**School robotics construction kit: programmable wheeled robot**

**Who and why**
- An educational supplier sells kits to schools through yearly price tenders. Pupils from seven up build a small wheeled robot, program it, take it apart and build again.
- 10,000 kits a year. Factory cost at most €45 each. Last year's tender was lost on price.

**Building**
- Joins the pin-and-beam sets that schools own: 8 mm hole pitch, 4.8 mm pins and cross axles.
- No tools for pupils; no joint needs more than 40 N by hand.
- The battery can be reached only with a tool.

**Size and mass**
- The built robot, cables plugged in, fits a storage box of 220 x 160 x 170 mm inside.
- At most 650 g.

**Driving**
- At least 0.5 m/s on smooth indoor floors; turns on the spot.
- Stays on its wheels when a pupil's program reverses it at full speed.
- A child may hold the wheels still without harm to the robot.

**Sensing and control**
- Follows a black line 20 mm wide and detects a wall 3 m ahead.
- Obeys an infrared remote, and a phone from 8 m.
- Takes programs by USB type B from the free editors for Uno-compatible controllers, with nothing unplugged first.
- One button stops the drive, even with USB connected.

**Power**
- Rechargeable 7.2 V supply on board.
- At least 30 minutes of driving per charge.
- Recharges within 16 hours from the schools' 12 V adapters (5.5 x 2.1 mm plug).

**Open**
- Layout, materials, processes and suppliers are for the designer to propose.

**Design reasoning**

**What the classroom asks of it**

At 650 g the robot weighs 6.4 N. I take half of that, 3.2 N, on each driven wheel, and all of it on the front support when the robot pitches forward. The hard cases are a full-speed reversal and wheels held still by hand. The cost aim pushes toward stock drives and electronics, and toward pieces that repeat.

**Turning on the spot with two motors**

1. *Two driven wheels and a ball.* Four driven wheels would scrub sideways in a turn. With axles 72 mm apart and friction of 0.6, the scrub resists with about 0.6 x 6.4 N x 36 mm = 138 N mm. Two motors at running torque give only 1.6 N x 60 mm = 97 N mm. A ball rolls any way and needs no swivel. The track is 120 mm, and the ball stands 72 mm ahead of the axle.

2. *A stock gearmotor.* Gears of our own would need several more moulds. The common 1:48 unit has a shaft on both sides and stalls at 0.08 N m. I count on a quarter of that, 0.02 N m, for steady running. On 49.5 mm tyres two motors push with 2 x 0.02 / 0.02475 = 1.6 N. With half the weight on it, the ball drags with 0.15 x 3.2 = 0.48 N in a bracket of acetal with PTFE; in ABS, with friction of 0.3, it would drag with 0.96 N. At 220 rpm, under light load, the speed is π x 0.0495 x 220 / 60 = 0.57 m/s. Encoders are left out for cost, so straight driving depends on how well the motors match.

3. *Current limited in hardware.* At stall the motors could push with 6.5 N, as much as the heaviest permitted robot weighs, and could rear it up. The driver therefore chops each motor at 0.2 V / 0.36 Ω = 0.56 A, which is 0.044 N m, whatever the program says. This also covers held wheels: the 5 V rail then gives about 1.2 A from a converter rated 3 A.

**One box that is also the chassis**

4. *The control unit carries everything.* A separate base plate would add a large moulding and its joints. Instead the lower shell has a seven-hole rail on each side and a U-shaped skirt of holed beams below. Motors hang on the skirt, and two side frames stand on the rails. A crossbeam joins the frames and carries the head.

5. *Motor modules astride the skirt.* Each case has two lugs with the skirt between them, and two pins 16 mm apart lock the outer lug. The wheel stands 40 mm behind the nearer pin, so 3.2 N there loads the pins with 3.2 x 40 / 16 = 8 N and 11.2 N. Ordinary play would let the wheel lean, so these pins have four friction ribs and the skirt's side holes are straight. About half a degree of camber may remain, and the rim's play of 0.1 mm over 6.2 mm of axle can add 0.9 degrees.

**Joints a seven-year-old can undo**

6. *Slit pins in recessed holes.* Holes are 4.9 mm for 4.8 mm pins, with a recess of 6.2 x 0.8 mm at the mouths. A pin's lip is 5.2 mm across and must close by 0.3 mm to pass; the slit is 1.2 mm wide. Flanks of about 35 degrees let it in and out. I estimate 15 N a pin. Most pieces leave two pins at once, which takes 2 x 15 = 30 N, and ribbed pins rub besides. Lips of 5.5 mm would hold more firmly, but close by 0.6 mm, and two would take 60 N. A wheel leaves its axle too, so the rim's cross hole has 0.1 mm of play: a squeeze of 0.04 mm, as in the disc, could take more than the 10 N left. Screws would need tools, and plain friction pegs would work loose as they wear.

7. *Beams 7.8 mm thick on the 8 mm grid*, so that neighbours never bind. Pockets between the holes keep the sections thin.

**A line below, a wall ahead**

8. *Line sensor.* Two reflex couplers sit 11.2 mm apart, so both fit over a 20 mm line, and the one that leaves it first tells which way to steer. They stand about 9.5 mm above the floor, because the ball sits lower than the tyres and tips the nose up by 3.6 degrees.

9. *Head.* A stock ultrasonic module rated for 4 m looks out through two 16.6 mm bores. Its two cans look like eyes.

10. *One small case for three modules.* Line, infrared and Bluetooth share one base and one board outline. The infrared lid has the Bluetooth lid's shape, but in clear polycarbonate.

**Power that forgives mistakes**

11. *Nickel-metal hydride cells.* Two lithium cells would be lighter, but need protection and a controlled charger. Nickel-cadmium cells of the same size would hold only 0.3 Ah, and are banned in portable goods in the EU, where the cost limit in euros points to schools. Six 2/3 AA cells of 600 mAh take 60 mA for 14 hours through a diode and a resistor. They bear overcharging less well than cadmium cells, so a counter chip then ends the charge. Driving draws about 0.53 A: two motors at 0.25 A plus 0.085 A for the ports, through a converter of 85 %, and 0.05 A for the processor. That gives 0.6 / 0.53 h = 68 minutes.

12. *A bought Uno-pattern board under our own expansion board.* The bought one brings USB and the barrel socket. Ours adds six ports, motor driver, converter, charge timer, buttons and status lamp. The power button cuts the pack from drives and ports; the processor board's 5 V pin is left open, so USB can't feed them. Bluetooth speaks through an open-drain buffer, which lets USB load programs past it.

13. *A different plug for each duty.* Motors use round 3.5 mm plugs, modules flat six-pole ones, and the charger a 5.5 mm plug. Motor leads run back along the sides and loop round the rear pins' stop bushes. Flat cables run over the lid.

**Making it**

- All 23 kinds of plastic piece are injection moulded. At 10,000 kits, and 220,000 short pins, printing or milling would cost too much per piece. Walls get about 0.6 degrees of draft.
- Shells, cases, beams, frames and rims: ABS, for stiffness, colour and price. Cross-drilled pieces need side cores.
- Pins, axles and output discs: acetal, which springs and slides well.
- Caster bracket: acetal with PTFE, to halve the ball's drag.
- Tyres: TPE, stripped off the core.
- Five circuit boards in 1.6 mm FR4.
- Bought: gearmotors, processor board, ranging module, pack, 19 mm steel ball, sockets, leads and screws.

**Putting it together**

- Factory: slide the processor board into the lower shell and screw it down; add the expansion board with its button caps, then the lid; insert the pack, join its connector and screw on the cover.
- Factory: solder a capacitor across each gearmotor's tags, push on both discs, and close the case with two screws. Case the head and the three modules.
- Pupil: pin on the motors, front beams, caster and line sensor; then wheels, frames, crossbeam, head and the other modules; plug in the cables.
- Service: the pack charges in place. To replace it, both motors must first be unpinned, because they lie under its cover.

**Check against the brief**

- Cost of €45: not costed. Stock drives, a bought processor board and shared cases serve it, but parts, moulding and assembly must be priced before release.
- Storage box: met. 140 mm wide, 146 mm high, 162 mm long with plugs and about 190 mm with the leads' loops.
- 650 g: the budget is 500 g, and a piece-by-piece estimate is nearer 560 g; to be weighed.
- 8 mm grid, 4.8 mm pins and axles: met.
- No tools for pupils: met; pins, wheels and plugs go together by hand.
- Joints under 40 N: estimated 15 N for one pin and 2 x 15 = 30 N where a piece leaves two at once, wheels included, since the axle is loose in the rim; to be tested, the ribbed pins above all.
- Battery behind a tool: met, by a screw.
- 0.5 m/s: 0.57 m/s at 220 rpm, under light load. With a caster bracket of ABS, steady running at 0.02 N m would slow the motors to some 180 rpm and miss the target with about 0.47 m/s. Acetal with PTFE takes 0.96 - 0.48 = 0.48 N off the 1.6 N of push; the 1.12 N left is 0.014 N m a motor, at some 198 rpm, which gives 0.51 m/s, still to be timed. But the sense resistor and the driver, about 0.36 Ω each, lose 0.13 V at 0.175 A; that costs 6 rpm and leaves 0.498 m/s. The target isn't shown to be met: a faster gearmotor or less drag is needed before release.
- Turning on the spot: the wheels give 97 N mm, and the ball's drag takes 0.48 N x 72 mm = 35 N mm; to be tested, since the drag rests on an assumed friction.
- Full-speed reversal: not shown. The limited push is 2 x 0.044 / 0.02475 = 3.6 N. With half the weight on the ball, it lifts the ball if the centre of mass is higher than 5.5 x 36 / 3.6 = 55 mm, at the estimated 560 g. That height must be worked out, and the current limit lowered if the centre lies above it; to be tested with the head and frames fitted.
- Held wheels: current is limited; heating to be tested.
- Line following: to be tested. The couplers see best much closer than 9.5 mm; if they lose the line, they must sit lower.
- Wall at 3 m: the module is rated 4 m; to be tested in the head.
- Remote, and phone from 8 m: to be tested.
- USB programming with nothing unplugged: the buffer allows it, but the USB plug passes close above the line sensor's case and beside its plug; to be tested with common leads.
- Stop button with USB connected: met; it cuts the pack, and USB doesn't feed the drives' 5 V rail.
- 7.2 V: met, by six cells of 1.2 V.
- 30 minutes: 68 calculated; to be tested.
- Recharge in 16 hours: 14 hours at 60 mA gives 0.84 Ah into a 0.6 Ah pack; to be tested.

The ball runs dry in its cup, and its drag leaves the speed no margin over the one asked. Weak spots I accept: the gearbox runs in plain moulded bores, pack changes are slow, and the low lips hold less firmly. One stays open: plugging the charger in again starts its 14 hours afresh and overcharges a full pack. A gauge that counts charge in and out must replace the timer; it isn't in the model yet. Drops from a desk are still to be tested. Pins, rims and caster: no release until all three are tried.

design.py (build123d, millimetres) builds the pieces and their assembly, and ends with product, the parts list, where each made piece names the folder of its shop programs. Its other words: bodies: what moves as one, the first standing still; joins: how the copies of a body hold; joints: a tree, each at 0 in the pose drawn; flexible: thin and springy; rolls: how it runs on the floor; cables: drawn only; order: each copy with the way it comes from, and how far; show: about six seconds of the product at work; along: threaded on before the wire is fixed; yearly: how many are made in a year; spec: the ratings, loads, sizes and flows of such a product; drives: what moves each axis. Part 1 of 3:

FILE: design.py
"""School robotics kit, built as the two-wheeled mobile robot."""

import math
from functools import cache

from build123d import *


# Chassis coordinates: the robot looks toward -y, its left is +x, y = 0 is the middle of the
# control unit and z = 0 the line of the holes in its skirt. STANCE sets this on the floor.

# ---- Moulding and fastening
LEAN, CORE_LEAN = math.tan(math.radians(0.6)), math.tan(math.radians(1))  # draft of walls, and of bosses and holes
SHUT_LEAN = math.tan(math.radians(4))  # of an opening's edges, along which the mould's halves shut on each other
PRESS = 0.04  # takes the play out of axles, shaft flats and button caps
SCREW_D, SCREW_HEAD_D, SCREW_HEAD_H = 2.2, 4.2, 1.8  # tapping screws ST2.2
PILOT_D, CLEAR_D, SINK_D = 1.75, 2.4, 4.6
BOSS_D, TOWER_D = 4.4, 7  # round a pilot hole, and round a sunk head
FINE_D, FINE_L, FINE_HEAD_D, FINE_HEAD_H = 1.7, 8, 3.2, 1.4  # tapping screws in the head and the small modules
FINE_PILOT, FINE_CLEAR, FINE_SINK, FINE_BOSS, FINE_TOWER = 1.3, 2, 3.5, 3.6, 5.2
BOARD_T = 1.6
LEAD_IN = 0.4  # chamfer at the mouth of a seat
LEG_HOLE, SWITCH_HOLE, HEADER_HOLE, JACK_LEG_HOLE = 0.8, 0.9, 1, 1.5  # in the boards

# ---- Pin-and-beam system: 8 mm grid, 4.8 mm pins and cross axles
PITCH = 8
BEAM = 7.8  # width and thickness
HALF = BEAM / 2
HOLE_D, RECESS_D, RECESS_AT = 4.9, 6.2, 3.1  # the recess begins this far from a beam's middle
HOLE_LEAN = math.tan(math.radians(0.7))
RING_D, TUBE_D, POCKET_W, WEB = 7.9, 7.1, 4.6, 1.8  # coring between the holes
PIN_D, PIN_BORE, COLLAR_D, COLLAR_L = 4.8, 3, 6, 1.7
LIP_D, LIP_W, LIP_L, SLIT_W, SLIT_L = 5.2, 4.85, 0.8, 1.2, 6.6  # a lip is LIP_D across the slit and LIP_W along it
PIN_END, PIN_WAIST = 7.85, 2.7  # the bore narrows inward
COLLAR_FLAT = 2.3  # from a pin's axis to a flat on its collar, which keeps the gate's vestige clear of the recess
BUSH_D, BUSH_WAIST, BUSH_FLANGE = 7.4, 6.6, 1.2
FRICTION_D, FRICTION_RIB = HOLE_D + 0.02, 0.9  # over a bush pin's four ribs, and their thickness
WINDOW_W, WINDOW_H, WINDOW_PAST = 6, 1.3, 2.95  # room for a pin's lip at the bottom of a blind hole, and how far it runs past the axis
WINDOW_AT = RECESS_AT + WINDOW_H / 2 - 0.05
CROSS_D, CROSS_ARM = 4.8, 1.9
AXLE_L = 15.8
FRAME_L, FRAME_W = 11, 5  # in holes
FRAME_FLAT_HOLES, FRAME_EDGE_HOLES = (-5, -3, -2, 0, 2, 3, 5), (-4, -1, 1, 4)
CROSSBEAM_HOLES, SHORT_BEAM_HOLES = 11, 5

# ---- Control unit
UNIT_END, UNIT_KNEE = 60, 46  # half length, and where the ends begin to taper
UNIT_ROWS = ((UNIT_KNEE, 35.9, 4, 45.4), (UNIT_END - 0.5, 34.1, 5.4, 44.4), (UNIT_END, 33.6, 5.9, 43.9))  # y, half width, bottom, top
UNIT_HALF, UNIT_BOTTOM, UNIT_TOP = UNIT_ROWS[0][1:]
UNIT_R = 2.5
UNIT_WALL, END_WALL, LID_WALL, UNIT_SKIN = 2.9, 2.4, 2.2, 2  # walls; floor and top
SEAM_LOW, SEAM_HIGH, SEAM_END = 26, 38.5, 57.5  # the arch where the shells meet
STEP_H, STEP_IN, STEP_END = 1.5, 1.15, 55  # stepped joint along the arch
PANEL_W, PANEL_H, PANEL_Z, PANEL_DEPTH = 64.4, 35.4, 24.9, 0.4
RAIL_X, RAIL_Z, RAIL_HOLES = 5 * PITCH, 2 * PITCH, 7
SKIRT_X, SKIRT_FRONT, SKIRT_REAR, SKIRT_HALF = 4 * PITCH, -5 * PITCH, PITCH, 35.6
SKIRT_SIDE_HOLES, SKIRT_UP_HOLES = (-32, -16, 0), (-40, -24, -8, 8)
SKIRT_FRONT_UP_HOLES = (-16, -8, 0, 8, 16)
PORT_PITCH, PORT_H, PORT_PLAY = 15.5, 15.3, 0.25
FRONT_PORTS = [PORT_PITCH * k for k in (-0.5, 0.5)]  # ports 1 and 2
REAR_PORTS = [PORT_PITCH * k for k in (1.5, 0.5, -0.5, -1.5)]  # ports 3 to 6
PORT_Y = UNIT_END - PANEL_DEPTH
JACK_X, JACK_Y, JACK_AXIS, JACK_HOLE = 21.3, -57.3, 6.3, 6
BUTTON_X, BUTTON_Y, CAP_W, CAP_R, CAP_PROUD, CAP_WALL = 16, 15, 14.6, 2, 0.5, 1.3
CAP_PLAY, CAP_GUIDE, GUIDE_WALL = 0.25, 6, 1.2  # all round a cap, and the sleeve that guides it under the lid
CAP_FLANGE = UNIT_TOP - UNIT_SKIN - CAP_GUIDE - CAP_PLAY - SEAM_LOW  # its upper face, above the expansion board
CAP_ROOT = CAP_W + 2 * LEAN * (UNIT_SKIN + CAP_GUIDE)  # width at the flange
SLOT_L, SLOT_W, SLOT_PITCH, SLOTS = 10, 1.2, 3, 5
LAMP_AT, LAMP_D = (16, 31), 3
LID_SCREWS = [(s * x, y) for x, y in ((30.5, -48.5), (25, 36)) for s in (1, -1)]
LID_SCREW_Z = 23.2
MAIN_Z = SEAM_LOW - BOARD_T  # underside of the expansion board
MAIN_HALF, MAIN_END_HALF, MAIN_END = 32.6, 31, 57.2
MAIN_PROPS, PROP_D = [(s * BUTTON_X, 23) for s in (1, -1)], 3.4
GUIDE_YS, GUIDE_T, GUIDE_PLAY, STOP_XS = (-32, 0), 1.4, 0.1, (-22, 5)  # ribs beside and before the processor board
PILLAR_AT = (29.6, GUIDE_YS[0])
MAIN_PEGS, MAIN_PEG_D, MAIN_PEG_HOLE = [MAIN_PROPS[1], PILLAR_AT], 2.1, 2.2  # they set the expansion board true to the lid

# Battery bay, for six 2/3 AA cells of 14.5 x 29 with their tabs and sleeve
PACK_W, PACK_L, PACK_H, PACK_Z = 59.5, 44, 15, 6.2
BAY_HALF, BAY_FRONT, BAY_REAR, BAY_TOP, BAY_WALL = 30.2, 12.4, 57, 21.6, 1.35
PACK_Y = (BAY_FRONT + BAY_REAR) / 2
ROOF_FRONT, ROOF_REAR, ROOF_T, GATEWAY_HALF = 19, 45.5, 1.5, 28.1
COVER_T, COVER_SLIDE, COVER_SCREW, COVER_RIB, COVER_RIB_X = 1.7, 1.5, (4.5, 9.5), 1.1, 24
KEEPER_D, KEEPER_T = 4.5, 0.4  # washer that keeps the cover's screw
# The cover stands proud of the floor. Its well holds the pack's leads and their connector
WELL_BOTTOM, WELL_REAR, WELL_WALL, WELL_R, WELL_EDGE = -1.3, 53, 1.5, 3.5, 2
WELL_FLOOR = WELL_BOTTOM + WELL_WALL
TAB_X, TAB_W, TAB_Z, TAB_T = 21, 5.6, 7.3, 1

# Processor board: Arduino Uno R3 outline, holes and headers
UNO_L, UNO_W, UNO_FRONT, UNO_Z = 68.6, 53.4, -57.1, 9.4
UNO_TOP, GATEWAY_SILL = UNO_Z + BOARD_T, UNO_Z - 0.3
UNO_HOLES = [(x, UNO_FRONT + y) for x, y in ((24.1, 14), (19.1, 66), (-8.9, 66), (-24.1, 15.2))]
HEADER_PITCH, HEADER_X, SOCKET_H = 2.54, 24.13, 8.5
HEADERS = [(s * HEADER_X, UNO_FRONT + y, n) for s, y, n in ((1, 36.83, 8), (1, 57.15, 6), (-1, 54.61, 8), (-1, 30.23, 10))]
USB_X, USB_W, USB_H, USB_L, USB_OUT = -11.4, 12, 10.9, 16, 6.3  # USB type B
DC_X, DC_W, DC_H, DC_L, DC_OUT, DC_AXIS = 19, 9, 11, 14.5, 3, 6.5  # barrel socket 5.5 x 2.1
USB_COLLAR, DC_COLLAR, COLLAR_WALL = 4, 0.8, 1.3

# ---- Sockets, plugs and switches
RJ_W, RJ_L, RJ_MODULE_H = 13.2, 15, 13.5  # modular socket 6P6C (RJ25)
RJ_PLUG_W, RJ_PLUG_H, RJ_IN, RJ_OUT, RJ_ROOF = 9.65, 6.6, 10, 5.5, 11.3
RJ_PINS = [((k - 2.5) * 1.27, 13.5 if k % 2 == 0 else 10.96) for k in range(6)]
RJ_PEGS, RJ_PEG_D = [(-5.08, 5.5), (5.08, 5.5)], 2.4
JACK_W, JACK_L, JACK_H, JACK_PINS = 8, 11, 10, [(0, 9.5), (0, 4)]  # for the 3.5 x 1.35 barrel plug
BARREL_D, BARREL_L, BARREL_PIN = 3.5, 11.5, 1.35
GRIP_AF, GRIP_L, RELIEF_D, RELIEF_L, RELIEF_RIBS = 9.2, 18, 7.6, 14, 4
SWITCH_W, SWITCH_H, SWITCH_OUT, SWITCH_STEM, SWITCH_TRAVEL = 8.5, 8.2, 12.5, 3.3, 2.5
SWITCH_PINS = [(2.5 * i, 2.5 * j) for j in (-1, 1) for i in (-1, 0, 1)]
LAMP_PINS = [(-1.27, 0), (1.27, 0)]
PACK_PADS_AT, PACK_PADS = (10, 4), [(-1, 0), (1, 0)]  # the socket's lead is soldered here
RELIEF_AT, RELIEF_HOLE = (9, 11.5), 3  # and goes down through this hole, which takes its pull
SM_HALF, SM_MOUTH, SM_IN, SM_W, SM_H, SM_LATCH, SM_PITCH = 12.5, -5, 7, 5.2, 5.7, 2.2, 2.5  # JST SM two-pole in-line connector, lying on its side
SM_Y = 32.5

# ---- Motor module: x along it toward the output, y up, z along the shaft
WHEEL_Y, WHEEL_Z, TRACK = 3 * PITCH, -18.5, 120
CASE_L, CASE_H, CASE_HALF, CASE_R, CASE_EDGE, CASE_WALL = 66, 27.8, 12.2, 8.5, 3.5, 1.5
DRUM_D, DRUM_HALF = 32, 17
DRUM_BORE = 25.4  # clears the disc when the robot's weight takes up the play of the gearbox and its shaft
PAD_FRONT, PAD_H, PAD_OUT = -51, 11, 2.2
LUG_AT, LUG_IN = -5 * PITCH, PITCH - HALF
NOSE_SCREW, NOSE_SCREW_Z, NOSE_SCREW_L = (-59, -7), 2.5, 9.5
EAR_AT, EAR_D, EAR_HALF, EAR_SCREW_L = (15, 10.5), 5.4, 10, 16
DOWEL_AT, DOWEL_BOSS, DOWEL_HALF, DOWEL_D = (-41, -14.1), 4.1, 9, 1.6
INLET_Y, INLET_W, INLET_L, INLET_RIB = 1.5, 7.6, 8, 2.4
KEY_T, KEY_W, KEY_PLAY = 1.2, 7, 0.1  # a rib in each half lies against the socket's square body, so that its plug can't turn it
DISC_D, DISC_FLANGE, DISC_FLANGE_T, DISC_HUB, DISC_HUB_L = 24, 26.4, 2.9, 9, 1.8
DISC_FACE, DISC_BOSS_D, DISC_BOSS_L, DISC_CROSS_L, CORE_D = 19.9, 7.4, 4, 4.5, 4.4
BLISTER_END, BLISTER_W, BLISTER_HALF = 18.9, 9.2, 5.6  # behind the drum, over the gearbox's lug
# Stock gearmotor of the TT pattern, 1:48, 70 long and 36.8 over its shaft
TT_W, TT_T, TT_FRONT, TT_BACK, TT_END = 22.5, 18.8, 11.3, -26.3, -53
TT_SHAFT, TT_FLAT, TT_OUT = 5.4, 3.7, 9
TT_LUG, TT_LUG_W, TT_LUG_T, TT_PEG, TT_PEG_D, TT_PEG_L = (14.3, 0), 5.4, 3, (-11, 0), 4, 2
TT_HOLES, TT_HOLE_D = [(-20.5, 8.75), (-20.5, -8.75)], 3
TT_TAG_X, TT_TAG_Z = -48, 8.2
SUPPRESSOR_AT, SUPPRESSOR_D, SUPPRESSOR_L, SUPPRESSOR_WIRE = (-54.4, -3.2), 2.5, 3.8, 0.5  # axial ceramic capacitor across the tags

# ---- Wheel
TYRE_D, TYRE_W, TYRE_WALL, TYRE_STRETCH = 49.5, 20, 2.5, 0.7
TREADS, GROOVE_W, GROOVE_DEPTH, ZIGZAGS, ZIGZAG_SWING = 20, 1, 1.1, (3.6, 6.1), 1.5
RIM_D, RIM_RIB_D, RIM_WELL_D, RIM_WALL, RIM_BOSS_D = 30.4, 33.4, 27.8, 1.5, 7.6
RIM_HUB = SKIRT_X + DISC_FACE + PITCH / 2 + 0.1 - TRACK / 2  # middle of the hub, from the tyre's middle
RIM_POCKET = SKIRT_X + DISC_FACE + DISC_BOSS_L + COLLAR_L + 0.1 - TRACK / 2  # floor of the pocket in the hub

# ---- Caster
CASTER_Y, CASTER_X, CASTER_BAR = -6 * PITCH, 2 * PITCH, -3 * PITCH
BALL_D, BALL_Z, BALL_PLAY, BALL_GRIP = 19, -38.3, 0.2, 0.45
CUP_D, CUP_END, CUP_SLOT, CUP_SLOT_TOP = 22, -43.1, 3, -34.5
HOOK_Y, HOOK_W, HOOK_TOP, HOOK_WINDOW = BALL_D / 2 - BALL_GRIP, 7, -41.9, 6.9  # the hooks stand clear of the running ball

# ---- Head and small modules: the origin is the middle of the five-hole foot
FOOT_L, SOLE = 5 * PITCH - 0.2, 4.4  # SOLE: underside of the case
HEAD_W, HEAD_H, HEAD_R, HEAD_FRONT, HEAD_REAR, HEAD_WALL, HEAD_EDGE = 56, 29, 7, -18, 13, 1.8, 1.5
FACE_W, FACE_H, FACE_Y, FACE_BLEND = 45.5, 19.6, -21.5, 3
EYE_Z = SOLE + HEAD_H / 2
EYES, EYE_D, EYE_ROOT_D, EYE_Y = [(-13, EYE_Z), (13, EYE_Z)], 18.6, 19.2, -28.8
HEAD_SEAM = ((-11, 7), (HEAD_REAR - HEAD_WALL, 28.5))
CAN_D, CAN_L, CAN_Y, MESH_D, CAN_PLAY = 16, 12, -29.3, 14, 0.3
SONAR_W, SONAR_H, SONAR_Y = 45, 20, -16.5  # HC-SR04 outline and holes
SONAR_HOLES = [(20.5, EYE_Z + 8.25), (-20.5, EYE_Z - 8.25)]
SONAR_PINS = [((k - 1.5) * HEADER_PITCH, SONAR_Y + 5) for k in range(4)]
HEAD_THREAD = 3.6  # length of the screws in the shell
HEAD_SCREW_Y = SONAR_Y - HEAD_THREAD + FINE_L
ADAPTER_W, ADAPTER_FRONT, ADAPTER_Z = 28, SONAR_Y + BOARD_T + 0.1, 8  # it butts on the ranging module
MODULE_END, MODULE_WALL, MODULE_FLOOR_HALF = 26.5, 1.6, 8
MODULE_WAIST = SOLE + 7
MODULE_ROWS = ((-MODULE_END, 12.1, 17.8, 10.4, 19.2), (-21.5, 12.6, 19, 8.2, 22), (18.5, 12.6, 21.3, 8.2, 24.3), (MODULE_END, 12.4, 20.6, 8.6, 23))  # y, half width, top of the side, half width and height of the crown
MODULE_SEAM = (SOLE + 8, SOLE + 13.5, 10)  # height at the nose and at the socket end, radius there
MODULE_SCREWS, MODULE_CLAMP = [(s * 9.5, y) for s in (1, -1) for y in (-8, 8)], 2  # the heads lie this far under the seam
NOSE_PEG, NOSE_POST_D, PEG_D, PEG_L = (0, -20.5), 4.2, 2, 3  # locates the lid and the board
CARD_HALF, CARD_NECK, CARD_NOTCH, CARD_END, CARD_Z, CARD_SLIDE = 8.3, 6.6, 2.5, 24, SOLE + 4, 1.8  # module boards
CARD_TOP = CARD_Z + BOARD_T
REFLEX_X, REFLEX_W, REFLEX_H, REFLEX_L, REFLEX_Y = 5.6, 5.8, 10.2, 6.5, -24.3  # TCRT5000
REFLEX_PINS = [(x, y) for y in (7.6, 10.1) for x in (-1.27, 1.27)]
RECEIVER_Y, RECEIVER_PINS = -14, [(k * HEADER_PITCH, 0) for k in (-1, 0, 1)]

# ---- Where the kit's parts stand on the grid
FRAME_Y, FRAME_Z = -PITCH, 5 * PITCH
TOP_ROW = FRAME_Z + 2 * PITCH
CROSSBEAM_Y, CROSSBEAM_Z = -5 * PITCH, TOP_ROW + PITCH
LEAD_D, CORE_PITCH, WIRE_D, PACK_WIRE_D = 2.6, 1.15, 0.9, 1.3  # motor lead, cores of a flat cable, hook-up wire, the pack's 22 AWG wire

ADD, CUT, KEEP = Mode.ADD, Mode.SUBTRACT, Mode.INTERSECT
FAR = 90  # beyond any piece
SIDES = (1, -1)


# ---- Features. Each runs along an axis, from a to b; places across it are (y, z), (x, z) or (x, y)

def across(axis, at):
    return {"X": Plane.YZ.offset(at), "Y": Plane.XZ.offset(-at), "Z": Plane.XY.offset(at)}[axis]


def pull(sketch, axis, a, b, mode):
    return extrude(sketch.sketch, amount=b - a, dir=getattr(Axis, axis).direction, mode=mode)


def brick(xs, ys, zs, mode=ADD):
    with BuildSketch(across("Z", zs[0])) as sketch:
        with Locations((sum(xs) / 2, sum(ys) / 2)):
            Rectangle(abs(xs[1] - xs[0]), abs(ys[1] - ys[0]))
    return pull(sketch, "Z", *zs, mode)


def about(middle, size):
    return middle - size / 2, middle + size / 2


def rods(axis, a, b, d, *places, mode=ADD):
    with BuildSketch(across(axis, a)) as sketch:
        with Locations(*(places or [(0, 0)])):
            Circle(d / 2)
    return pull(sketch, axis, a, b, mode)


def prism(axis, a, b, corners, rounds=None, mode=ADD):
    """A polygon drawn along the axis; rounds gives the radius at some of its corners, by their number."""
    return pull(outline(axis, a, corners, rounds), axis, a, b, mode)


def outline(axis, at, corners, rounds=None):
    with BuildSketch(Plane.XY) as flat:
        Polygon(*corners, align=None)
        for k, radius in (rounds or {}).items():
            fillet(flat.vertices().sort_by_distance((*corners[k], 0))[0], radius)
    with BuildSketch(across(axis, at)) as sketch:
        add(flat.sketch)
    return sketch


def section(*size):
    """A circle by its diameter, or a rectangle by width, height and corner radius."""
    if len(size) == 1:
        Circle(size[0] / 2)
    elif size[2]:
        RectangleRounded(*size)
    else:
        Rectangle(*size[:2])


def lofted(axis, rows, place=(0, 0), mode=ADD):
    """Straight flanks through rows of (position, width, height, corner radius); a row of (position, diameter) is round."""
    sections = []
    for at, *size in rows:
        with BuildSketch(across(axis, at)) as sketch:
            with Locations(place):
                section(*size)
        sections.append(sketch.sketch)
    return loft(sections, ruled=True, mode=mode)


def drafted(axis, stations, size, *places, mode=ADD, lean=LEAN):
    """A boss, rib or pocket with draft. It has its size at the first station and narrows toward the others (one on each side at most)."""
    root, *tips = stations
    bodies = []
    for tip in tips:
        with BuildPart(mode=Mode.PRIVATE) as half:
            with BuildSketch():
                section(*size)
            extrude(amount=abs(tip - root), taper=math.degrees(math.atan(lean)))
        facing = Rot(180 if (tip > root) == (axis == "Y") else 0, 0, 0)
        bodies += [across(axis, root).location * Pos(*place) * facing * half.part for place in places or [(0, 0)]]
    add(bodies, mode=mode)


def posts(axis, root, tip, d, *places, mode=ADD):
    """Round bosses or holes with draft, d across at the tip."""
    drafted(axis, (root, tip), (d + 2 * CORE_LEAN * abs(tip - root),), *places, mode=mode, lean=CORE_LEAN)


def cross(axis, a, b, place=(0, 0), more=0.0, mode=ADD):
    """The section of a cross axle."""
    with BuildSketch(across(axis, a)) as sketch:
        with Locations(place):
            Rectangle(2 * CROSS_D, CROSS_ARM + more)
            Rectangle(CROSS_ARM + more, 2 * CROSS_D)
            Circle((CROSS_D + more) / 2, mode=KEEP)
    return pull(sketch, axis, a, b, mode)


def tapered_holes(axis, waist, mouth, *places, d=HOLE_D, mode=CUT):
    drafted(axis, (mouth, waist), (d + 2 * HOLE_LEAN * abs(mouth - waist),), *places, mode=mode, lean=HOLE_LEAN)


def recesses(axis, middle, way, *places, d=RECESS_D):
    posts(axis, middle + way * PITCH / 2, middle + way * RECESS_AT, d, *places, mode=CUT)


def pin_holes(axis, middle, *places, mouths=SIDES):
    """Holes for pins through a beam's thickness. Each widens toward its mouths, which have a recess for the pin's lip."""
    waist = middle if len(mouths) == 2 else middle - mouths[0] * PITCH / 2
    for way in mouths:
        tapered_holes(axis, waist, middle + way * PITCH / 2, *places)
        recesses(axis, middle, way, *places)


def cross_hole(bottom, mouth, more=-PRESS):
    """A hole along z for a cross axle, with a lead-in. It is tight unless given play."""
    cross("Z", bottom, mouth, more=more, mode=CUT)
    inside = mouth + math.copysign(LEAD_IN + 0.1, bottom - mouth)
    for order in SIDES:
        lofted("Z", [(mouth, *(CROSS_D + 0.5, CROSS_ARM + 0.6)[::order], 0), (inside, *(CROSS_D - 0.6, CROSS_ARM - 0.2)[::order], 0)], mode=CUT)


@cache
def coring(top=PITCH / 2 + 0.2, bottom=WEB / 2):
    """The pocket between two holes along z that lie 2 pitches apart on x; it passes over the cross hole between them."""
    with BuildPart() as pocket:
        drafted("Z", (top, bottom), (2 * PITCH - 4, POCKET_W, 0), lean=CORE_LEAN)
        posts("Z", 0, top, RING_D, (-PITCH, 0), (PITCH, 0), mode=CUT)
        rods("Y", -PITCH, PITCH, TUBE_D, mode=CUT)
    return pocket.part


def pockets(*places, faces=SIDES, turn=0):
    """Coring in the upper (1) or lower (-1) face of a beam that runs along x, or is turned about z."""
    with Locations(*[Pos(*place) * Rot(0, 0, turn) * Rot(90 - 90 * face, 0, 0) for place in places for face in faces]):
        add(coring(), mode=CUT)


def mirrored(points):
    """A symmetric outline from its right half."""
    return [*points, *((-u, v) for u, v in reversed(points))]


def on_circle(first, radius=PITCH):
    """Four places round the axis."""
    return [(radius * math.cos(a), radius * math.sin(a)) for a in (math.radians(first + 90 * k) for k in range(4))]


def shifted(points, at, turn=1):
    return [(at[0] + turn * u, at[1] + turn * v) for u, v in points]


# ---- Beams, frame and pins

def beam(holes):
    """Holes along z and y in turn; the end holes lie along z. The recesses of the cross holes run out to one face."""
    row = [((k - (holes - 1) / 2) * PITCH, 0) for k in range(holes)]
    with BuildPart() as part:
        drafted("Z", (0, -HALF, HALF), ((holes - 1) * PITCH + BEAM, BEAM, HALF - 0.1))
        pockets(*row[1::2])
        pin_holes("Z", 0, *row[::2])
        pin_holes("Y", 0, *row[1::2])
        drafted("Z", (-HALF, 0), (RECESS_D + 0.15, 2, 0), *[(x, s * (RECESS_AT + 1.05)) for x, _ in row[1::2] for s in SIDES], mode=CUT)
    return part.part


def make_crossbeam():
    return beam(CROSSBEAM_HOLES)


def make_short_beam():
    return beam(SHORT_BEAM_HOLES)


def make_side_frame():
    end, edge = (FRAME_L - 1) / 2 * PITCH, (FRAME_W - 1) / 2 * PITCH
    long_holes, short_holes = [k * PITCH for k in FRAME_EDGE_HOLES], (-PITCH, PITCH)
    with BuildPart() as frame:
        drafted("Z", (0, -HALF, HALF), (2 * end + BEAM, 2 * edge + BEAM, HALF))
        for way in SIDES:
            drafted("Z", (way * HALF, 0), (2 * end - BEAM + 0.1, 2 * edge - BEAM + 0.1, 0.6), mode=CUT)
        pockets(*[(x, s * edge) for x in long_holes for s in SIDES])
        pockets(*[(s * end, y) for y in short_holes for s in SIDES], turn=90)
        pin_holes("Z", 0, *[(k * PITCH, s * edge) for k in FRAME_FLAT_HOLES for s in SIDES], (-end, 0), (end, 0))
        for s in SIDES:
            pin_holes("Y", s * edge, *[(x, 0) for x in long_holes], mouths=[s])
            pin_holes("X", s * end, *[(y, 0) for y in short_holes], mouths=[s])
            for way in SIDES:  # inside the window the recesses are channels, which need no side core
                drafted("Z", (way * HALF, 0), (RECESS_D + 0.1, 2.1, 0), *[(x, s * (edge - RECESS_AT - 1)) for x in long_holes], mode=CUT)
                drafted("Z", (way * HALF, 0), (2.1, RECESS_D + 0.1, 0), *[(s * (end - RECESS_AT - 1), y) for y in short_holes], mode=CUT)
    return frame.part


def pin_tip(end):
    """Half section of a pin's lip, from the shank to the bore. Both flanks slope by about 35 degrees, so that a hand pushes it in and pulls it out."""
    way = math.copysign(1, end)
    return [(PIN_D / 2, end - way * LIP_L), (LIP_D / 2 + 0.03, end - way * 0.45), (PIN_D / 2 - 0.1, end), (PIN_BORE / 2, end)]


def prongs(*ends):
    """Slits a shank's ends, and trims the lips to two lobes, which pass a hole as the prongs close."""
    with BuildSketch(across("Z", -FAR)) as lobes:
        SlotOverall(LIP_D, LIP_W)
    pull(lobes, "Z", -FAR, FAR, KEEP)
    with BuildSketch(across("Y", -PIN_D)) as slits:
        with Locations(*[(0, end) for end in ends]):
            SlotOverall(2 * SLIT_L, SLIT_W, rotation=90)
    pull(slits, "Y", -PIN_D, PIN_D, CUT)


def turned(corners, rounds=None, mode=ADD):
    """A half section of (radius, z), revolved about z."""
    return revolve(outline("Y", 0, corners, rounds).sketch, Axis.Z, mode=mode)


def pin(end):
    with BuildPart() as part:
        turned([*reversed(pin_tip(-PIN_END)), *pin_tip(end), (PIN_WAIST / 2, (end - PIN_END) / 2)])
        prongs(-PIN_END, end)
        turned([(PIN_BORE / 2, -COLLAR_L / 2), (COLLAR_D / 2, -COLLAR_L / 2), (COLLAR_D / 2, COLLAR_L / 2), (PIN_BORE / 2, COLLAR_L / 2)])
        brick((COLLAR_FLAT, FAR), (-FAR, FAR), about(0, COLLAR_L), CUT)
    return part.part


def make_short_pin():
    return pin(PIN_END)


def make_long_pin():
    return pin(PIN_END + PITCH)


def make_bush_pin():
    tip, top, waist = -PIN_END - PITCH, PITCH - 0.1, BUSH_WAIST / 2
    bush = [(0, -COLLAR_L / 2), (COLLAR_D / 2, -COLLAR_L / 2), (COLLAR_D / 2, 0), (BUSH_D / 2, 0), (BUSH_D / 2, BUSH_FLANGE), (waist, BUSH_FLANGE + 0.3),
            (waist, top - BUSH_FLANGE - 0.3), (BUSH_D / 2, top - BUSH_FLANGE), (BUSH_D / 2, top), (0, top)]
    with BuildPart() as part:
        turned([*reversed(pin_tip(tip)), (PIN_D / 2, 0), (0, 0), (0, -1), (PIN_WAIST / 2, -1)])
        prongs(tip)
        rods("Z", tip + LIP_L, 0, FRICTION_RIB, *on_circle(45, (FRICTION_D - FRICTION_RIB) / 2))
        turned(bush)
        cross("Z", 0.5, top, more=0.05, mode=CUT)
    return part.part


def make_axle():
    with BuildPart() as axle:
        turned([(0, 0), (CROSS_D / 2 - 0.5, 0), (CROSS_D / 2, 0.5), (CROSS_D / 2, AXLE_L - 0.5), (CROSS_D / 2 - 0.5, AXLE_L), (0, AXLE_L)])
        prism("Z", 0, AXLE_L, [(s * u, s * v) for s in SIDES for u, v in ((CROSS_D, -CROSS_ARM / 2), (CROSS_D, CROSS_ARM / 2), (CROSS_ARM / 2, CROSS_ARM / 2),
              (CROSS_ARM / 2, CROSS_D), (-CROSS_ARM / 2, CROSS_D), (-CROSS_ARM / 2, CROSS_ARM / 2))], mode=KEEP)
        rods("Z", DISC_CROSS_L, DISC_CROSS_L + COLLAR_L, COLLAR_D)  # a collar, shut in between disc and rim
    return axle.part


# ---- Caster bracket: the origin lies between its top holes

def finger_slots(mode=ADD):
    """The four slots that part the cup into springy fingers."""
    with BuildPart(mode=Mode.PRIVATE) as slot:
        prism("X", -CUP_D / 2 - 1, CUP_D / 2 + 1, mirrored([(CUP_SLOT / 2 + 0.2, CUP_END - 1), (CUP_SLOT / 2, CUP_SLOT_TOP)]), {1: 1.4, 2: 1.4})
    with Locations(Rot(0, 0, 45), Rot(0, 0, -45)):
        add(slot.part, mode=mode)


def hook_windows(mode=CUT):
    """The front and rear fingers each hold the ball by a hook under a window."""
    for s in SIDES:
        drafted("Y", (s * (CUP_D / 2 + 1), s * HOOK_Y), (HOOK_W, HOOK_WINDOW, 0), (0, HOOK_TOP + HOOK_WINDOW / 2), mode=mode)


def make_caster_bracket():
    socket = BALL_D / 2 + BALL_PLAY
    centre = BALL_Z - BALL_PLAY  # the ball bears on the socket's crown
    with BuildPart() as bracket:
        drafted("Y", (0, -HALF, HALF), (2 * CASTER_X + BEAM, BEAM - CASTER_BAR + 2 * PITCH, HALF), (0, CASTER_BAR / 2 + PITCH))
        for way in SIDES:
            drafted("Y", (way * HALF, 0), (2 * CASTER_X - BEAM + 0.1, 2 * (PITCH - CASTER_BAR - HALF), 0.6), (0, PITCH), mode=CUT)
        brick((-FAR, FAR), (-FAR, FAR), (0, FAR), CUT)
        for s in SIDES:
            rods("X", *about(s * CASTER_X, BEAM - 0.1), BEAM - 0.1)
        turned([(0, CASTER_BAR - 3), (HALF - 0.3, CASTER_BAR - 3), (HALF - 0.2, CASTER_BAR - HALF), (CUP_D / 2, CUP_SLOT_TOP + 3.5), (CUP_D / 2, CUP_END + 0.4), (CUP_D / 2 - 0.4, CUP_END), (0, CUP_END)], {3: 4})
        with BuildPart(mode=Mode.PRIVATE) as hollow:
            with Locations((0, 0, centre)):
                Sphere(socket, arc_size1=0, align=None)
            posts("Z", CUP_END, centre, 2 * socket)
            prism("X", -FAR, FAR, mirrored([(socket, CUP_END), (HOOK_Y, HOOK_TOP - 0.3), (HOOK_Y, 0)]), mode=KEEP)
        add(hollow.part, mode=CUT)
        hook_windows()
        finger_slots(CUT)
        pin_holes("Y", 0, *[(s * CASTER_X, z) for s in SIDES for z in (-PITCH, CASTER_BAR)], (-PITCH, CASTER_BAR), (PITCH, CASTER_BAR))
        rods("Y", -HALF, HALF, PIN_BORE, (0, CASTER_BAR + 0.5), mode=CUT)  # coring
        for s in SIDES:
            pin_holes("X", s * CASTER_X, (0, 0), (0, -2 * PITCH), mouths=[s])
            for way in SIDES:  # on the arms' inner faces the recesses are channels
                for z, height in ((1, RECESS_D + 2.1), (-2 * PITCH, RECESS_D + 0.1)):
                    drafted("Y", (way * HALF, 0), (2.1, height, 0), (s * (CASTER_X - RECESS_AT - 1), z), mode=CUT)
    return bracket.part


def make_ball():
    with BuildPart() as ball:
        Sphere(BALL_D / 2)
    return ball.part


# ---- Control unit, in chassis coordinates

@cache
def unit_body(inset=0.0, opens=0):
    """The control unit's skin, widest at the rails. With an inset it is the room of the lower shell (opens 1) or of the lid (-1)."""
    rows = UNIT_ROWS[:2] if inset else UNIT_ROWS
    sections = []
    for y, half, low, high in [(-y, *rest) for y, *rest in reversed(rows)] + list(rows):
        low, high, half = low + min(inset, UNIT_SKIN), high - min(inset, UNIT_SKIN), half - inset
        heights = {0: (low, RAIL_Z, high), 1: (low, FAR / 2 + 10), -1: (0, high)}[opens]
        right = [(half + LEAN * (opens * (z - RAIL_Z) if opens else -abs(z - RAIL_Z)), z) for z in heights]
        ends = (0, len(right) - 1, len(right), 2 * len(right) - 1)
        sections.append(outline("Y", y, mirrored(right), dict.fromkeys(ends, max(UNIT_R - inset, 0.8))).sketch)
    with BuildPart() as body:
        loft(sections, ruled=True)
        if opens:
            prism("X", -FAR, FAR, mirrored([(UNIT_END - min(inset, END_WALL) + LEAN * opens * (z - SEAM_LOW), z) for z in (-1, FAR)]), mode=KEEP)
    return body.part


@cache
def under_arch(lift=0.0, end=FAR):
    """All that lies under the seam of the two shells."""
    with BuildPart() as region:
        with BuildSketch(across("X", -FAR)):
            with BuildLine():
                ThreePointArc((-SEAM_END, SEAM_LOW + lift), (0, SEAM_HIGH + lift), (SEAM_END, SEAM_LOW + lift))
                Polyline((SEAM_END, SEAM_LOW + lift), (FAR, SEAM_LOW + lift), (FAR, -FAR), (-FAR, -FAR), (-FAR, SEAM_LOW + lift), (-SEAM_END, SEAM_LOW + lift))
            make_face()
        extrude(amount=2 * FAR)
        if end < FAR:
            prism("X", -FAR, FAR, mirrored([(end + LEAN * (SEAM_LOW - z), z) for z in (0, FAR)]), mode=KEEP)
    return region.part


@cache
def unit_skin():
    with BuildPart() as skin:
        add(unit_body())
        for s in SIDES:  # sunk end panels
            drafted("Y", (s * (UNIT_END + 1), s * PORT_Y), (PANEL_W, PANEL_H, 1.5), (0, PANEL_Z), mode=CUT)
    return skin.part


def shell_step(lift, inset, end):
    with BuildPart() as step:
        add(unit_body(inset))
        add(under_arch(lift, end), mode=KEEP)
    return step.part


def skirt():
    """The U of holed beams under the floor."""
    front, rear, top = SKIRT_FRONT - HALF, SKIRT_REAR + HALF, UNIT_BOTTOM + UNIT_SKIN - 0.1
    inner, back = SKIRT_X - HALF, SKIRT_FRONT + HALF
    with BuildPart() as part:
        drafted("Z", (top, -HALF), (2 * SKIRT_HALF, rear - front, HALF - 0.3), (0, (front + rear) / 2))
        drafted("Z", (-HALF, top), (2 * inner + 0.2, FAR, 0.6), (0, back - 0.1 + FAR / 2), mode=CUT)
        pockets(*[(s * (SKIRT_X - 0.15), y) for s in SIDES for y in SKIRT_SIDE_HOLES], faces=[-1], turn=90)
        drafted("Z", (-HALF, RECESS_AT), (PITCH - 0.6, POCKET_W, 0.6), *[(s * (SKIRT_X - PITCH), SKIRT_FRONT) for s in SIDES], mode=CUT, lean=CORE_LEAN)
        for s in SIDES:
            rods("X", *about(s * SKIRT_X, PITCH), HOLE_D, *[(y, 0) for y in SKIRT_SIDE_HOLES], mode=CUT)  # without taper, so that a ribbed pin can't tilt
            recesses("X", s * SKIRT_X, s, *[(y, 0) for y in SKIRT_SIDE_HOLES])
            drafted("Z", (-HALF, RECESS_AT + 0.1), (2.15, RECESS_D + 0.2, 0), *[(s * (SKIRT_X - RECESS_AT - 1), y) for y in SKIRT_SIDE_HOLES], mode=CUT)
        upright = [(s * SKIRT_X, y) for s in SIDES for y in SKIRT_UP_HOLES] + [(x, SKIRT_FRONT) for x in SKIRT_FRONT_UP_HOLES]
        tapered_holes("Z", WINDOW_AT, -HALF, *upright)
        recesses("Z", 0, -1, *upright, d=COLLAR_D + 0.1)
    return part.part


def skirt_windows(side, mode=CUT):
    """Room for a pin's lip over the upright holes under a side wall. No core reaches it from above, so it opens to the outside"""
    drafted("X", (side * UNIT_HALF, side * (SKIRT_X - WINDOW_PAST)), (WINDOW_W, WINDOW_H, 0), *[(y, WINDOW_AT) for y in SKIRT_UP_HOLES], mode=mode)


def board_guides():
    """Ribs that steer the processor board to its place, and a pillar and two pegs for the expansion board"""
    floor, edge, wall = UNIT_BOTTOM + UNIT_SKIN - 0.5, UNO_W / 2 + GUIDE_PLAY, UNIT_HALF - UNIT_WALL + 0.5
    with BuildPart() as guides:
        for s in SIDES:
            for y in GUIDE_YS:
                drafted("Z", (floor, UNO_TOP + 2), (2 * (wall - edge), GUIDE_T, 0), (s * wall, y))
        prism("Y", -FAR, FAR, mirrored([(edge - 0.1, 0), (edge, UNO_TOP), (edge + 1.2, UNO_TOP + 2)]), mode=CUT)
        brick(about(0, 2 * wall), (-FAR, FAR), (0, FAR), KEEP)
        drafted("Z", (floor + 2, UNO_TOP), (GUIDE_T, 1.2, 0), *[(x, UNO_FRONT - 0.6) for x in STOP_XS])
        posts("Z", floor, MAIN_Z, PROP_D, PILLAR_AT)
        drafted("Z", (UNO_TOP, MAIN_Z - 1), (wall - PILLAR_AT[0], GUIDE_T - 0.2, 0), ((wall + PILLAR_AT[0]) / 2, PILLAR_AT[1]))
        for at in MAIN_PEGS:
            turned_peg(at, MAIN_Z, SEAM_LOW + 1, MAIN_PEG_D)
    return guides.part


def socket_windows():
    """USB and barrel socket: place, width, height, and how far the collar stands out."""
    return [((USB_X, UNO_TOP + USB_H / 2), USB_W + 0.5, USB_H + 0.5, USB_COLLAR), ((DC_X, UNO_TOP + DC_H / 2), DC_W + 0.5, DC_H + 0.5, DC_COLLAR)]


def cut_socket_windows(mode=CUT):
    for place, w, h, out in socket_windows():
        drafted("Y", (-UNIT_END - out, END_WALL + 0.3 - UNIT_END), (w + 0.1, h + 0.1, 0), place, mode=mode)


def cut_bay(mode=CUT):
    drafted("Z", (UNIT_BOTTOM, BAY_TOP), (2 * BAY_HALF, BAY_REAR - BAY_FRONT, 0.6), (0, (BAY_FRONT + BAY_REAR) / 2), mode=mode)


def before_bay_end(mode=KEEP):
    """All that lies before the sloping ends of the bay's walls."""
    roof = BAY_TOP + ROOF_T
    prism("X", -FAR, FAR, [(0, 0), (ROOF_REAR + SHUT_LEAN * roof, 0), (ROOF_REAR, roof), (0, roof)], mode=mode)


def cut_gateway(mode=CUT):
    front = BAY_FRONT - BAY_WALL
    drafted("Z", (BAY_TOP + ROOF_T, GATEWAY_SILL), (2 * GATEWAY_HALF, 2 * (ROOF_FRONT - front), 0), (0, front), mode=mode, lean=SHUT_LEAN)


def cut_tab_slots(mode=CUT):
    for s in SIDES:
        brick(about(s * TAB_X, TAB_W + 0.4), (BAY_REAR - 1, UNIT_END), (TAB_Z - 0.1, TAB_Z + TAB_T + 0.3), mode)


def cut_ports(end, mode=CUT):
    """The lid's openings in its front (-1) or rear (1) wall, with a lead-in at the seam."""
    half = RJ_W / 2 + PORT_PLAY
    window = mirrored([(half + LEAD_IN, -1), (half + LEAD_IN, 0), (half, 1), (half, PORT_H + PORT_PLAY)])
    for x in FRONT_PORTS if end < 0 else REAR_PORTS:
        prism("Y", end * (UNIT_END - LID_WALL - 0.6), end * UNIT_END, shifted(window, (x, SEAM_LOW)), mode=mode)
    if end < 0:
        rods("Y", -UNIT_END, JACK_Y, JACK_HOLE, *[(s * JACK_X, SEAM_LOW + JACK_AXIS) for s in SIDES], mode=mode)


def make_lower_shell():
    floor = UNIT_BOTTOM + UNIT_SKIN
    rail_holes = [(s * RAIL_X, (k - (RAIL_HOLES - 1) / 2) * PITCH) for s in SIDES for k in range(RAIL_HOLES)]
    bay_front, roof = BAY_FRONT - BAY_WALL, BAY_TOP + ROOF_T
    with BuildPart() as bay:
        drafted("Z", (floor - 0.5, roof), (2 * (BAY_HALF + BAY_WALL), BAY_REAR - bay_front, 0.5), (0, (bay_front + BAY_REAR) / 2))
        before_bay_end()
    with BuildPart() as shell:
        add(unit_skin())
        add(under_arch(), mode=KEEP)
        add(shell_step(STEP_H, STEP_IN, STEP_END))
        drafted("Z", (RAIL_Z, RAIL_Z - HALF, RAIL_Z + HALF), (2 * RAIL_X + BEAM, RAIL_HOLES * PITCH - 0.2, HALF))
        add(skirt())
        add(unit_body(UNIT_WALL, 1), mode=CUT)
        pin_holes("Z", RAIL_Z, *rail_holes)
        posts("Z", floor + 1, RECESS_AT, RECESS_D, *[(x, SKIRT_FRONT) for x in SKIRT_FRONT_UP_HOLES], mode=CUT)
        for s in SIDES:
            skirt_windows(s)
        for place, w, h, out in socket_windows():
            drafted("Y", (0.5 - PORT_Y, -UNIT_END - out), (w + 2 * COLLAR_WALL + 0.2, h + 2 * COLLAR_WALL + 0.2, 1.5), place)
        cut_socket_windows()
        # Battery bay, with a gateway through which the processor board slides
        add(bay.part)
        posts("Z", roof - 0.5, MAIN_Z, TOWER_D, *LID_SCREWS[2:])
        posts("Z", roof - 0.5, MAIN_Z, PROP_D, *MAIN_PROPS)
        cut_bay()
        cut_gateway()
        cut_tab_slots()
        add(board_guides())
        # Bosses for the boards, the lid and the cover
        posts("Z", floor - 0.5, UNO_Z, BOSS_D + 0.6, *UNO_HOLES)
        posts("Z", floor - 0.5, UNO_Z - 0.4, BOSS_D, COVER_SCREW)
        rods("Z", UNIT_BOTTOM, UNO_Z, PILOT_D, *UNO_HOLES[:3], COVER_SCREW, mode=CUT)
        posts("Z", floor, MAIN_Z, TOWER_D - 0.2, *LID_SCREWS[:2])
        posts("Z", UNIT_BOTTOM, LID_SCREW_Z, SINK_D, *LID_SCREWS[:2], mode=CUT)
        posts("Z", SEAM_HIGH, MAIN_Z, BOSS_D + 0.4, *LID_SCREWS[:2], mode=CUT)
        rods("Z", BAY_TOP - 1, LID_SCREW_Z, SINK_D, *LID_SCREWS[2:], mode=CUT)
        rods("Z", LID_SCREW_Z, MAIN_Z, CLEAR_D, *LID_SCREWS, mode=CUT)
    return shell.part


def make_upper_shell():
    ceiling, buttons = UNIT_TOP - UNIT_SKIN, [(s * BUTTON_X, BUTTON_Y) for s in SIDES]
    mouth, bore, bore_r = ceiling - CAP_GUIDE, CAP_ROOT + 2 * CAP_PLAY, CAP_R + CAP_PLAY
    with BuildPart() as lid:
        add(unit_skin())
        add(under_arch(), mode=CUT)
        add(unit_body(LID_WALL, -1), mode=CUT)
        add(shell_step(STEP_H + 0.2, STEP_IN - 0.1, STEP_END + 0.2), mode=CUT)
        posts("Z", ceiling + 0.5, SEAM_LOW, BOSS_D, *LID_SCREWS)
        for x, y in LID_SCREWS[:2]:
            drafted("Z", (ceiling + 0.2, SEAM_LOW + 7), (3.2, 3.4, 0), (x + math.copysign(2.4, x), y))
        posts("Z", SEAM_LOW, SEAM_LOW + 9, PILOT_D - 0.15, *LID_SCREWS, mode=CUT)
        for end in SIDES:
            cut_ports(end)
        drafted("Z", (ceiling + 0.5, mouth), (bore + 2 * GUIDE_WALL, bore + 2 * GUIDE_WALL, bore_r + GUIDE_WALL), *buttons)  # sleeves
        drafted("Z", (mouth, UNIT_TOP + 0.5), (bore, bore, bore_r), *buttons, mode=CUT)
        for at in buttons:
            lofted("Z", [(z, bore + 2 * more, bore + 2 * more, bore_r + more) for z, more in ((mouth, LEAD_IN), (mouth + 2 * LEAD_IN, -0.1))], at, CUT)
        with BuildSketch(Plane.XY.offset(ceiling)):
            with Locations((0, BUTTON_Y)), GridLocations(0, SLOT_PITCH, 1, SLOTS):
                SlotOverall(SLOT_L, SLOT_W)
            with Locations(LAMP_AT):
                Circle(LAMP_D / 2 + 0.2)
        extrude(amount=UNIT_SKIN, mode=CUT)
    return lid.part


def make_battery_cover():
    front, rear, half = BAY_FRONT + COVER_SLIDE + 0.1, BAY_REAR - 0.2, BAY_HALF - 0.25
    rise = (UNIT_ROWS[1][2] - UNIT_BOTTOM) * (rear - UNIT_KNEE) / (UNIT_ROWS[1][0] - UNIT_KNEE)
    under = [(front, UNIT_BOTTOM), (UNIT_KNEE, UNIT_BOTTOM), (rear, UNIT_BOTTOM + rise)]
    well_w, well_l, well_at = 2 * half - 0.2, WELL_REAR - front, (0, (front + WELL_REAR) / 2)
    tab = [(rear - 1.1, UNIT_BOTTOM + rise + 0.5), (rear, UNIT_BOTTOM + rise + 0.5), (rear, TAB_Z), (rear + COVER_SLIDE, TAB_Z),
           (rear + COVER_SLIDE, TAB_Z + TAB_T), (rear - 0.5, TAB_Z + TAB_T), (rear - 1.1, TAB_Z + TAB_T - 0.6)]
    with BuildPart() as well:
        drafted("Z", (UNIT_BOTTOM + 1, WELL_BOTTOM), (well_w, well_l, WELL_R), well_at)
        fillet(well.edges().group_by(Axis.Z)[0], WELL_EDGE)
    with BuildPart() as room:
        drafted("Z", (TAB_Z, WELL_FLOOR), (well_w - 2 * WELL_WALL, well_l - 2 * WELL_WALL, WELL_R - WELL_WALL), well_at)
        fillet(room.edges().group_by(Axis.Z)[0], WELL_EDGE - WELL_WALL + 0.2)
    with BuildPart() as cover:
        prism("X", -half, half, under + [(y, z + COVER_T) for y, z in reversed(under)])
        add(well.part)
        with BuildSketch(Plane.XY.offset(UNIT_BOTTOM - COVER_T)):  # lip and ear, which lap over the floor
            with Locations((0, front - 0.5)):
                RectangleRounded(2 * (half - WELL_R), 5, 1)
            with Locations((COVER_SCREW[0], COVER_SCREW[1] + 1)):
                SlotCenterToCenter(2, TOWER_D, rotation=90)
            with Locations(COVER_SCREW):
                Circle(CLEAR_D / 2, mode=CUT)
        extrude(amount=COVER_T)
        rods("Z", UNIT_BOTTOM - KEEPER_T - 0.1, UNIT_BOTTOM, KEEPER_D + 0.3, COVER_SCREW, mode=CUT)
        add(room.part, mode=CUT)
        # Ribs that carry the pack, and a cradle for its connector
        drafted("Z", (WELL_FLOOR - 0.2, PACK_Z), (COVER_RIB, well_l - 2 * WELL_WALL - 3, 0), *[(s * COVER_RIB_X, well_at[1]) for s in SIDES])
        drafted("Z", (WELL_FLOOR - 0.2, PACK_Z), (2 * SM_HALF - 3, COVER_RIB, 0), *[(0, SM_Y + SM_LATCH / 2 + s * ((SM_W + SM_LATCH + COVER_RIB) / 2 + 0.1)) for s in SIDES])
        for s in SIDES:
            brick(about(s * (SM_HALF + 0.2 + COVER_RIB / 2), COVER_RIB), about(SM_Y, SM_W - 1), (WELL_FLOOR - 0.2, WELL_FLOOR + 0.9))
            prism("X", *about(s * TAB_X, TAB_W), tab)
    return cover.part


def make_button_cap():
    """z = 0 is the top of the expansion board."""
    top, foot = UNIT_TOP + CAP_PROUD - SEAM_LOW, SWITCH_H + SWITCH_TRAVEL + CAP_PLAY
    with BuildPart() as cap:
        drafted("Z", (CAP_FLANGE - 0.5, top), (CAP_ROOT, CAP_ROOT, CAP_R))
        fillet(cap.edges().group_by(Axis.Z)[-1], 0.4)
        with BuildSketch(Plane.XY.offset(CAP_FLANGE - CAP_WALL)):  # flange and stem
            RectangleRounded(CAP_W + 2.6, CAP_W + 2.6, CAP_R + 0.5)
        extrude(amount=CAP_WALL)
        drafted("Z", (CAP_FLANGE - CAP_WALL, top - CAP_WALL), (CAP_ROOT - 2 * CAP_WALL, CAP_ROOT - 2 * CAP_WALL, 0.8), mode=CUT)
        drafted("Z", (top - 0.5, foot), (SWITCH_STEM + 2.4, SWITCH_STEM + 2.4, 0.8))
        brick(about(0, SWITCH_STEM - PRESS), about(0, SWITCH_STEM - PRESS), (foot, SWITCH_OUT), CUT)
        posts("Z", SWITCH_OUT, top - CAP_WALL, 2.6, mode=CUT)
    return cap.part


def main_board_legs():
    """Holes for the legs of the parts that are pieces of their own: diameter, places."""
    ports = [((x, -PORT_Y), 1) for x in FRONT_PORTS] + [((x, PORT_Y), -1) for x in REAR_PORTS]
    return [(LEG_HOLE, [p for at, turn in ports for p in shifted(RJ_PINS, at, turn)] + shifted(LAMP_PINS, LAMP_AT)),
            (RJ_PEG_D + 0.2, [p for at, turn in ports for p in shifted(RJ_PEGS, at, turn)]),
            (SWITCH_HOLE, [p for s in SIDES for p in shifted(SWITCH_PINS, (s * BUTTON_X, BUTTON_Y))]),
            (HEADER_HOLE, [p for x, y, n in HEADERS for p in shifted(header_pins(n), (x, y))] + shifted(PACK_PADS, PACK_PADS_AT)),
            (JACK_LEG_HOLE, [p for s in SIDES for p in shifted(JACK_PINS, (s * JACK_X, JACK_Y))])]


def main_board_outline():
    notch = LID_SCREWS[0]
    return mirrored([(MAIN_END_HALF, -MAIN_END), (MAIN_END_HALF + 0.6, notch[1] - CLEAR_D / 2), (notch[0] - CLEAR_D / 2, notch[1] - CLEAR_D / 2), (notch[0] - CLEAR_D / 2, notch[1] + CLEAR_D / 2),
                     (MAIN_HALF, notch[1] + CLEAR_D / 2), (MAIN_HALF, UNIT_KNEE), (MAIN_END_HALF, MAIN_END)]), {2: 0.8, 3: 0.8, 10: 0.8, 11: 0.8}


def board(edge, holes):
    with BuildPart() as part:
        prism("Z", 0, BOARD_T, *edge)
        for d, places in holes:
            rods("Z", 0, BOARD_T, d, *places, mode=CUT)
    return part.part


def make_expansion_board():
    return board(main_board_outline(), [(CLEAR_D, LID_SCREWS[2:]), (MAIN_PEG_HOLE, MAIN_PEGS), (RELIEF_HOLE, [RELIEF_AT]), *main_board_legs()])

# ---- Motor module

def case_skin(side, inset=0.0):
    """One half of the motor case's skin, widest at the lug's inner face; with an inset, the room in it."""
    stations = (side * LUG_IN, 0) if not inset else (0,)
    with BuildPart() as body:
        drafted("Z", (*stations, side * (CASE_HALF - inset)), (CASE_L + 2 - 2 * inset, CASE_H - 2 * inset, CASE_R - inset), (1 - CASE_L / 2, 0))
        fillet(body.edges().group_by(Axis.Z)[-(side > 0)], CASE_EDGE - inset)
    with BuildPart() as drum:
        drafted("Z", (*stations, side * (DRUM_HALF - inset)), (DRUM_D - 2 * inset,))
        fillet(drum.edges().group_by(Axis.Z)[-(side > 0)], 0.3 if inset else 1)
    with BuildPart() as skin:
        add([body.part, drum.part])
        drafted("Z", (*stations, side * (BLISTER_HALF - inset)), (BLISTER_END - 2 * inset, BLISTER_W - 2 * inset, 3.5 - inset), (BLISTER_END / 2, 0))
        lofted("Z", [(side * (CASE_HALF - 0.5 - inset), -PAD_FRONT - 2 * inset, PAD_H + 0.8 - 1.8 * inset, 2), (side * (CASE_HALF + PAD_OUT - inset), -PAD_FRONT - 3 - 2 * inset, PAD_H - 0.6 - 1.8 * inset, 1.5)], (PAD_FRONT / 2, 0))
    return skin.part


def lug_windows(side, mode=CUT):
    """Room for a pin's lip under the lug's upright holes, open toward its inner face"""
    drafted("Z", (side * (LUG_IN - 0.1), side * (PITCH + WINDOW_PAST)), (WINDOW_W, WINDOW_H, 0), *[(LUG_AT + s * PITCH, -WHEEL_Z - WINDOW_AT) for s in SIDES], mode=mode)


def motor_case(side):
    """The half that takes the screws' heads lies on +z (side 1)."""
    def z(*heights):
        return [side * h for h in heights]
    lug_y, inner = -WHEEL_Z, CASE_HALF - CASE_WALL
    lug_low, lug_top = CASE_H / 2 - CASE_EDGE - 0.5, lug_y + HALF
    inlet_back, rib_low, rib_top = CASE_WALL + INLET_L - CASE_L + 0.2, INLET_Y + 0.5, CASE_H / 2 - CASE_WALL + 0.3
    with BuildPart() as lug:
        drafted("Z", z(LUG_IN, PITCH + HALF), (FOOT_L, lug_top - lug_low + 2 * HALF, HALF), (LUG_AT, (lug_top + lug_low) / 2 - HALF))
        pockets(*[(LUG_AT + s * PITCH, lug_y, side * PITCH) for s in SIDES])
        pin_holes("Z", side * PITCH, *[(LUG_AT + k * 2 * PITCH, lug_y) for k in (-1, 0, 1)])
        pin_holes("Y", lug_y, *[(LUG_AT + s * PITCH, side * PITCH) for s in SIDES], mouths=[1])
        lug_windows(side)
    with BuildPart() as case:
        add([case_skin(side), lug.part])
        drafted("Z", z(LUG_IN, 0, EAR_HALF), (EAR_D,), EAR_AT)
        drafted("Z", z(LUG_IN, 0, DOWEL_HALF), (DOWEL_BOSS,), DOWEL_AT)
        add(case_skin(side, CASE_WALL), mode=CUT)
        rods("Z", *z(DRUM_HALF - CASE_WALL - 1, DRUM_HALF), DRUM_BORE, mode=CUT)
        rods("X", -CASE_L - 1, CASE_WALL + 0.3 - CASE_L, JACK_HOLE + 0.1, (INLET_Y, 0), mode=CUT)
        # Seats and pegs for the gearbox, a wall behind the socket and a rib beside it, screw bosses and a dowel
        posts("Z", *z(inner + 0.5, TT_T / 2 + 0.15), TT_HOLE_D + 1.6, *TT_HOLES)
        for at in TT_HOLES:
            turned_peg(at, *z(TT_T / 2 + 0.15, TT_T / 2 - 2.5), TT_HOLE_D - 0.15, 0.6)
        drafted("Z", z(inner + 0.5, 1), (INLET_RIB, rib_top - rib_low, 0), (inlet_back + INLET_RIB / 2, (rib_top + rib_low) / 2))
        drafted("Z", z(inner + 0.5, INLET_W / 2 + KEY_PLAY), (KEY_T, KEY_W, 0), (inlet_back - INLET_L / 2, INLET_Y))
        if side > 0:
            posts("Z", inner + 0.2, 0, TOWER_D - 0.2, NOSE_SCREW)
            posts("Z", CASE_HALF, NOSE_SCREW_Z, SINK_D, NOSE_SCREW, mode=CUT)
            rods("Z", 0, NOSE_SCREW_Z, CLEAR_D, NOSE_SCREW, mode=CUT)
            posts("Z", 0, EAR_HALF, CLEAR_D, EAR_AT, mode=CUT)
            posts("Z", 0, PEG_L + 0.5, DOWEL_D + 0.2, DOWEL_AT, mode=CUT)
        else:
            posts("Z", -inner - 0.2, 0, BOSS_D, NOSE_SCREW)
            posts("Z", 0, -PITCH, PILOT_D - 0.15, NOSE_SCREW, EAR_AT, mode=CUT)
            turned_peg(DOWEL_AT, 0, PEG_L - 0.2, DOWEL_D)
    return case.part


def turned_peg(place, root, tip, d, lead=0.3):
    """A peg along z with a lead-in."""
    lofted("Z", [(root, d), (tip + math.copysign(lead, root - tip), d), (tip, d - 2 * lead)], place)


def make_motor_case_screw_half():
    return motor_case(1)


def make_motor_case_plain_half():
    return motor_case(-1)


def shaft_section(z, more):
    with BuildSketch(across("Z", z)) as sketch:
        Circle((TT_SHAFT + more) / 2)
        Rectangle(TT_FLAT + more, 2 * TT_SHAFT, mode=KEEP)
    return sketch


def shaft_flats(a, b, more=0.0, mode=ADD):
    pull(shaft_section(a, more), "Z", a, b, mode)


def make_output_disc():
    """z = 0 is its outer face."""
    back, flange, boss = -BEAM - DISC_HUB_L, DISC_FLANGE_T - BEAM, DISC_BOSS_D / 2
    with BuildPart() as disc:
        turned([(0, DISC_BOSS_L), (boss - 0.3, DISC_BOSS_L), (boss - 0.05, DISC_BOSS_L - 0.3), (boss, 0), (DISC_D / 2 - 0.4, 0), (DISC_D / 2 - 0.1, -0.3), (DISC_D / 2, flange), (DISC_FLANGE / 2, flange), (DISC_FLANGE / 2, -BEAM),
                (DISC_HUB / 2, -BEAM), (DISC_HUB / 2, back), (0, back)])  # flange and hub
        pin_holes("Z", -HALF, *on_circle(0))
        posts("Z", -BEAM, -CASE_WALL, CORE_D - 0.2, *on_circle(45), mode=CUT)
        cross_hole(DISC_BOSS_L - DISC_CROSS_L, DISC_BOSS_L)
        shaft_flats(back, TT_T / 2 + TT_OUT - DISC_FACE, -PRESS, CUT)  # TT shaft, 5.4 over flats 3.7, whose end stops the disc
        extrude(shaft_section(back, 2 * LEAD_IN + 0.2).sketch, amount=1.2, dir=Axis.Z.direction, taper=30, mode=CUT)
    return disc.part
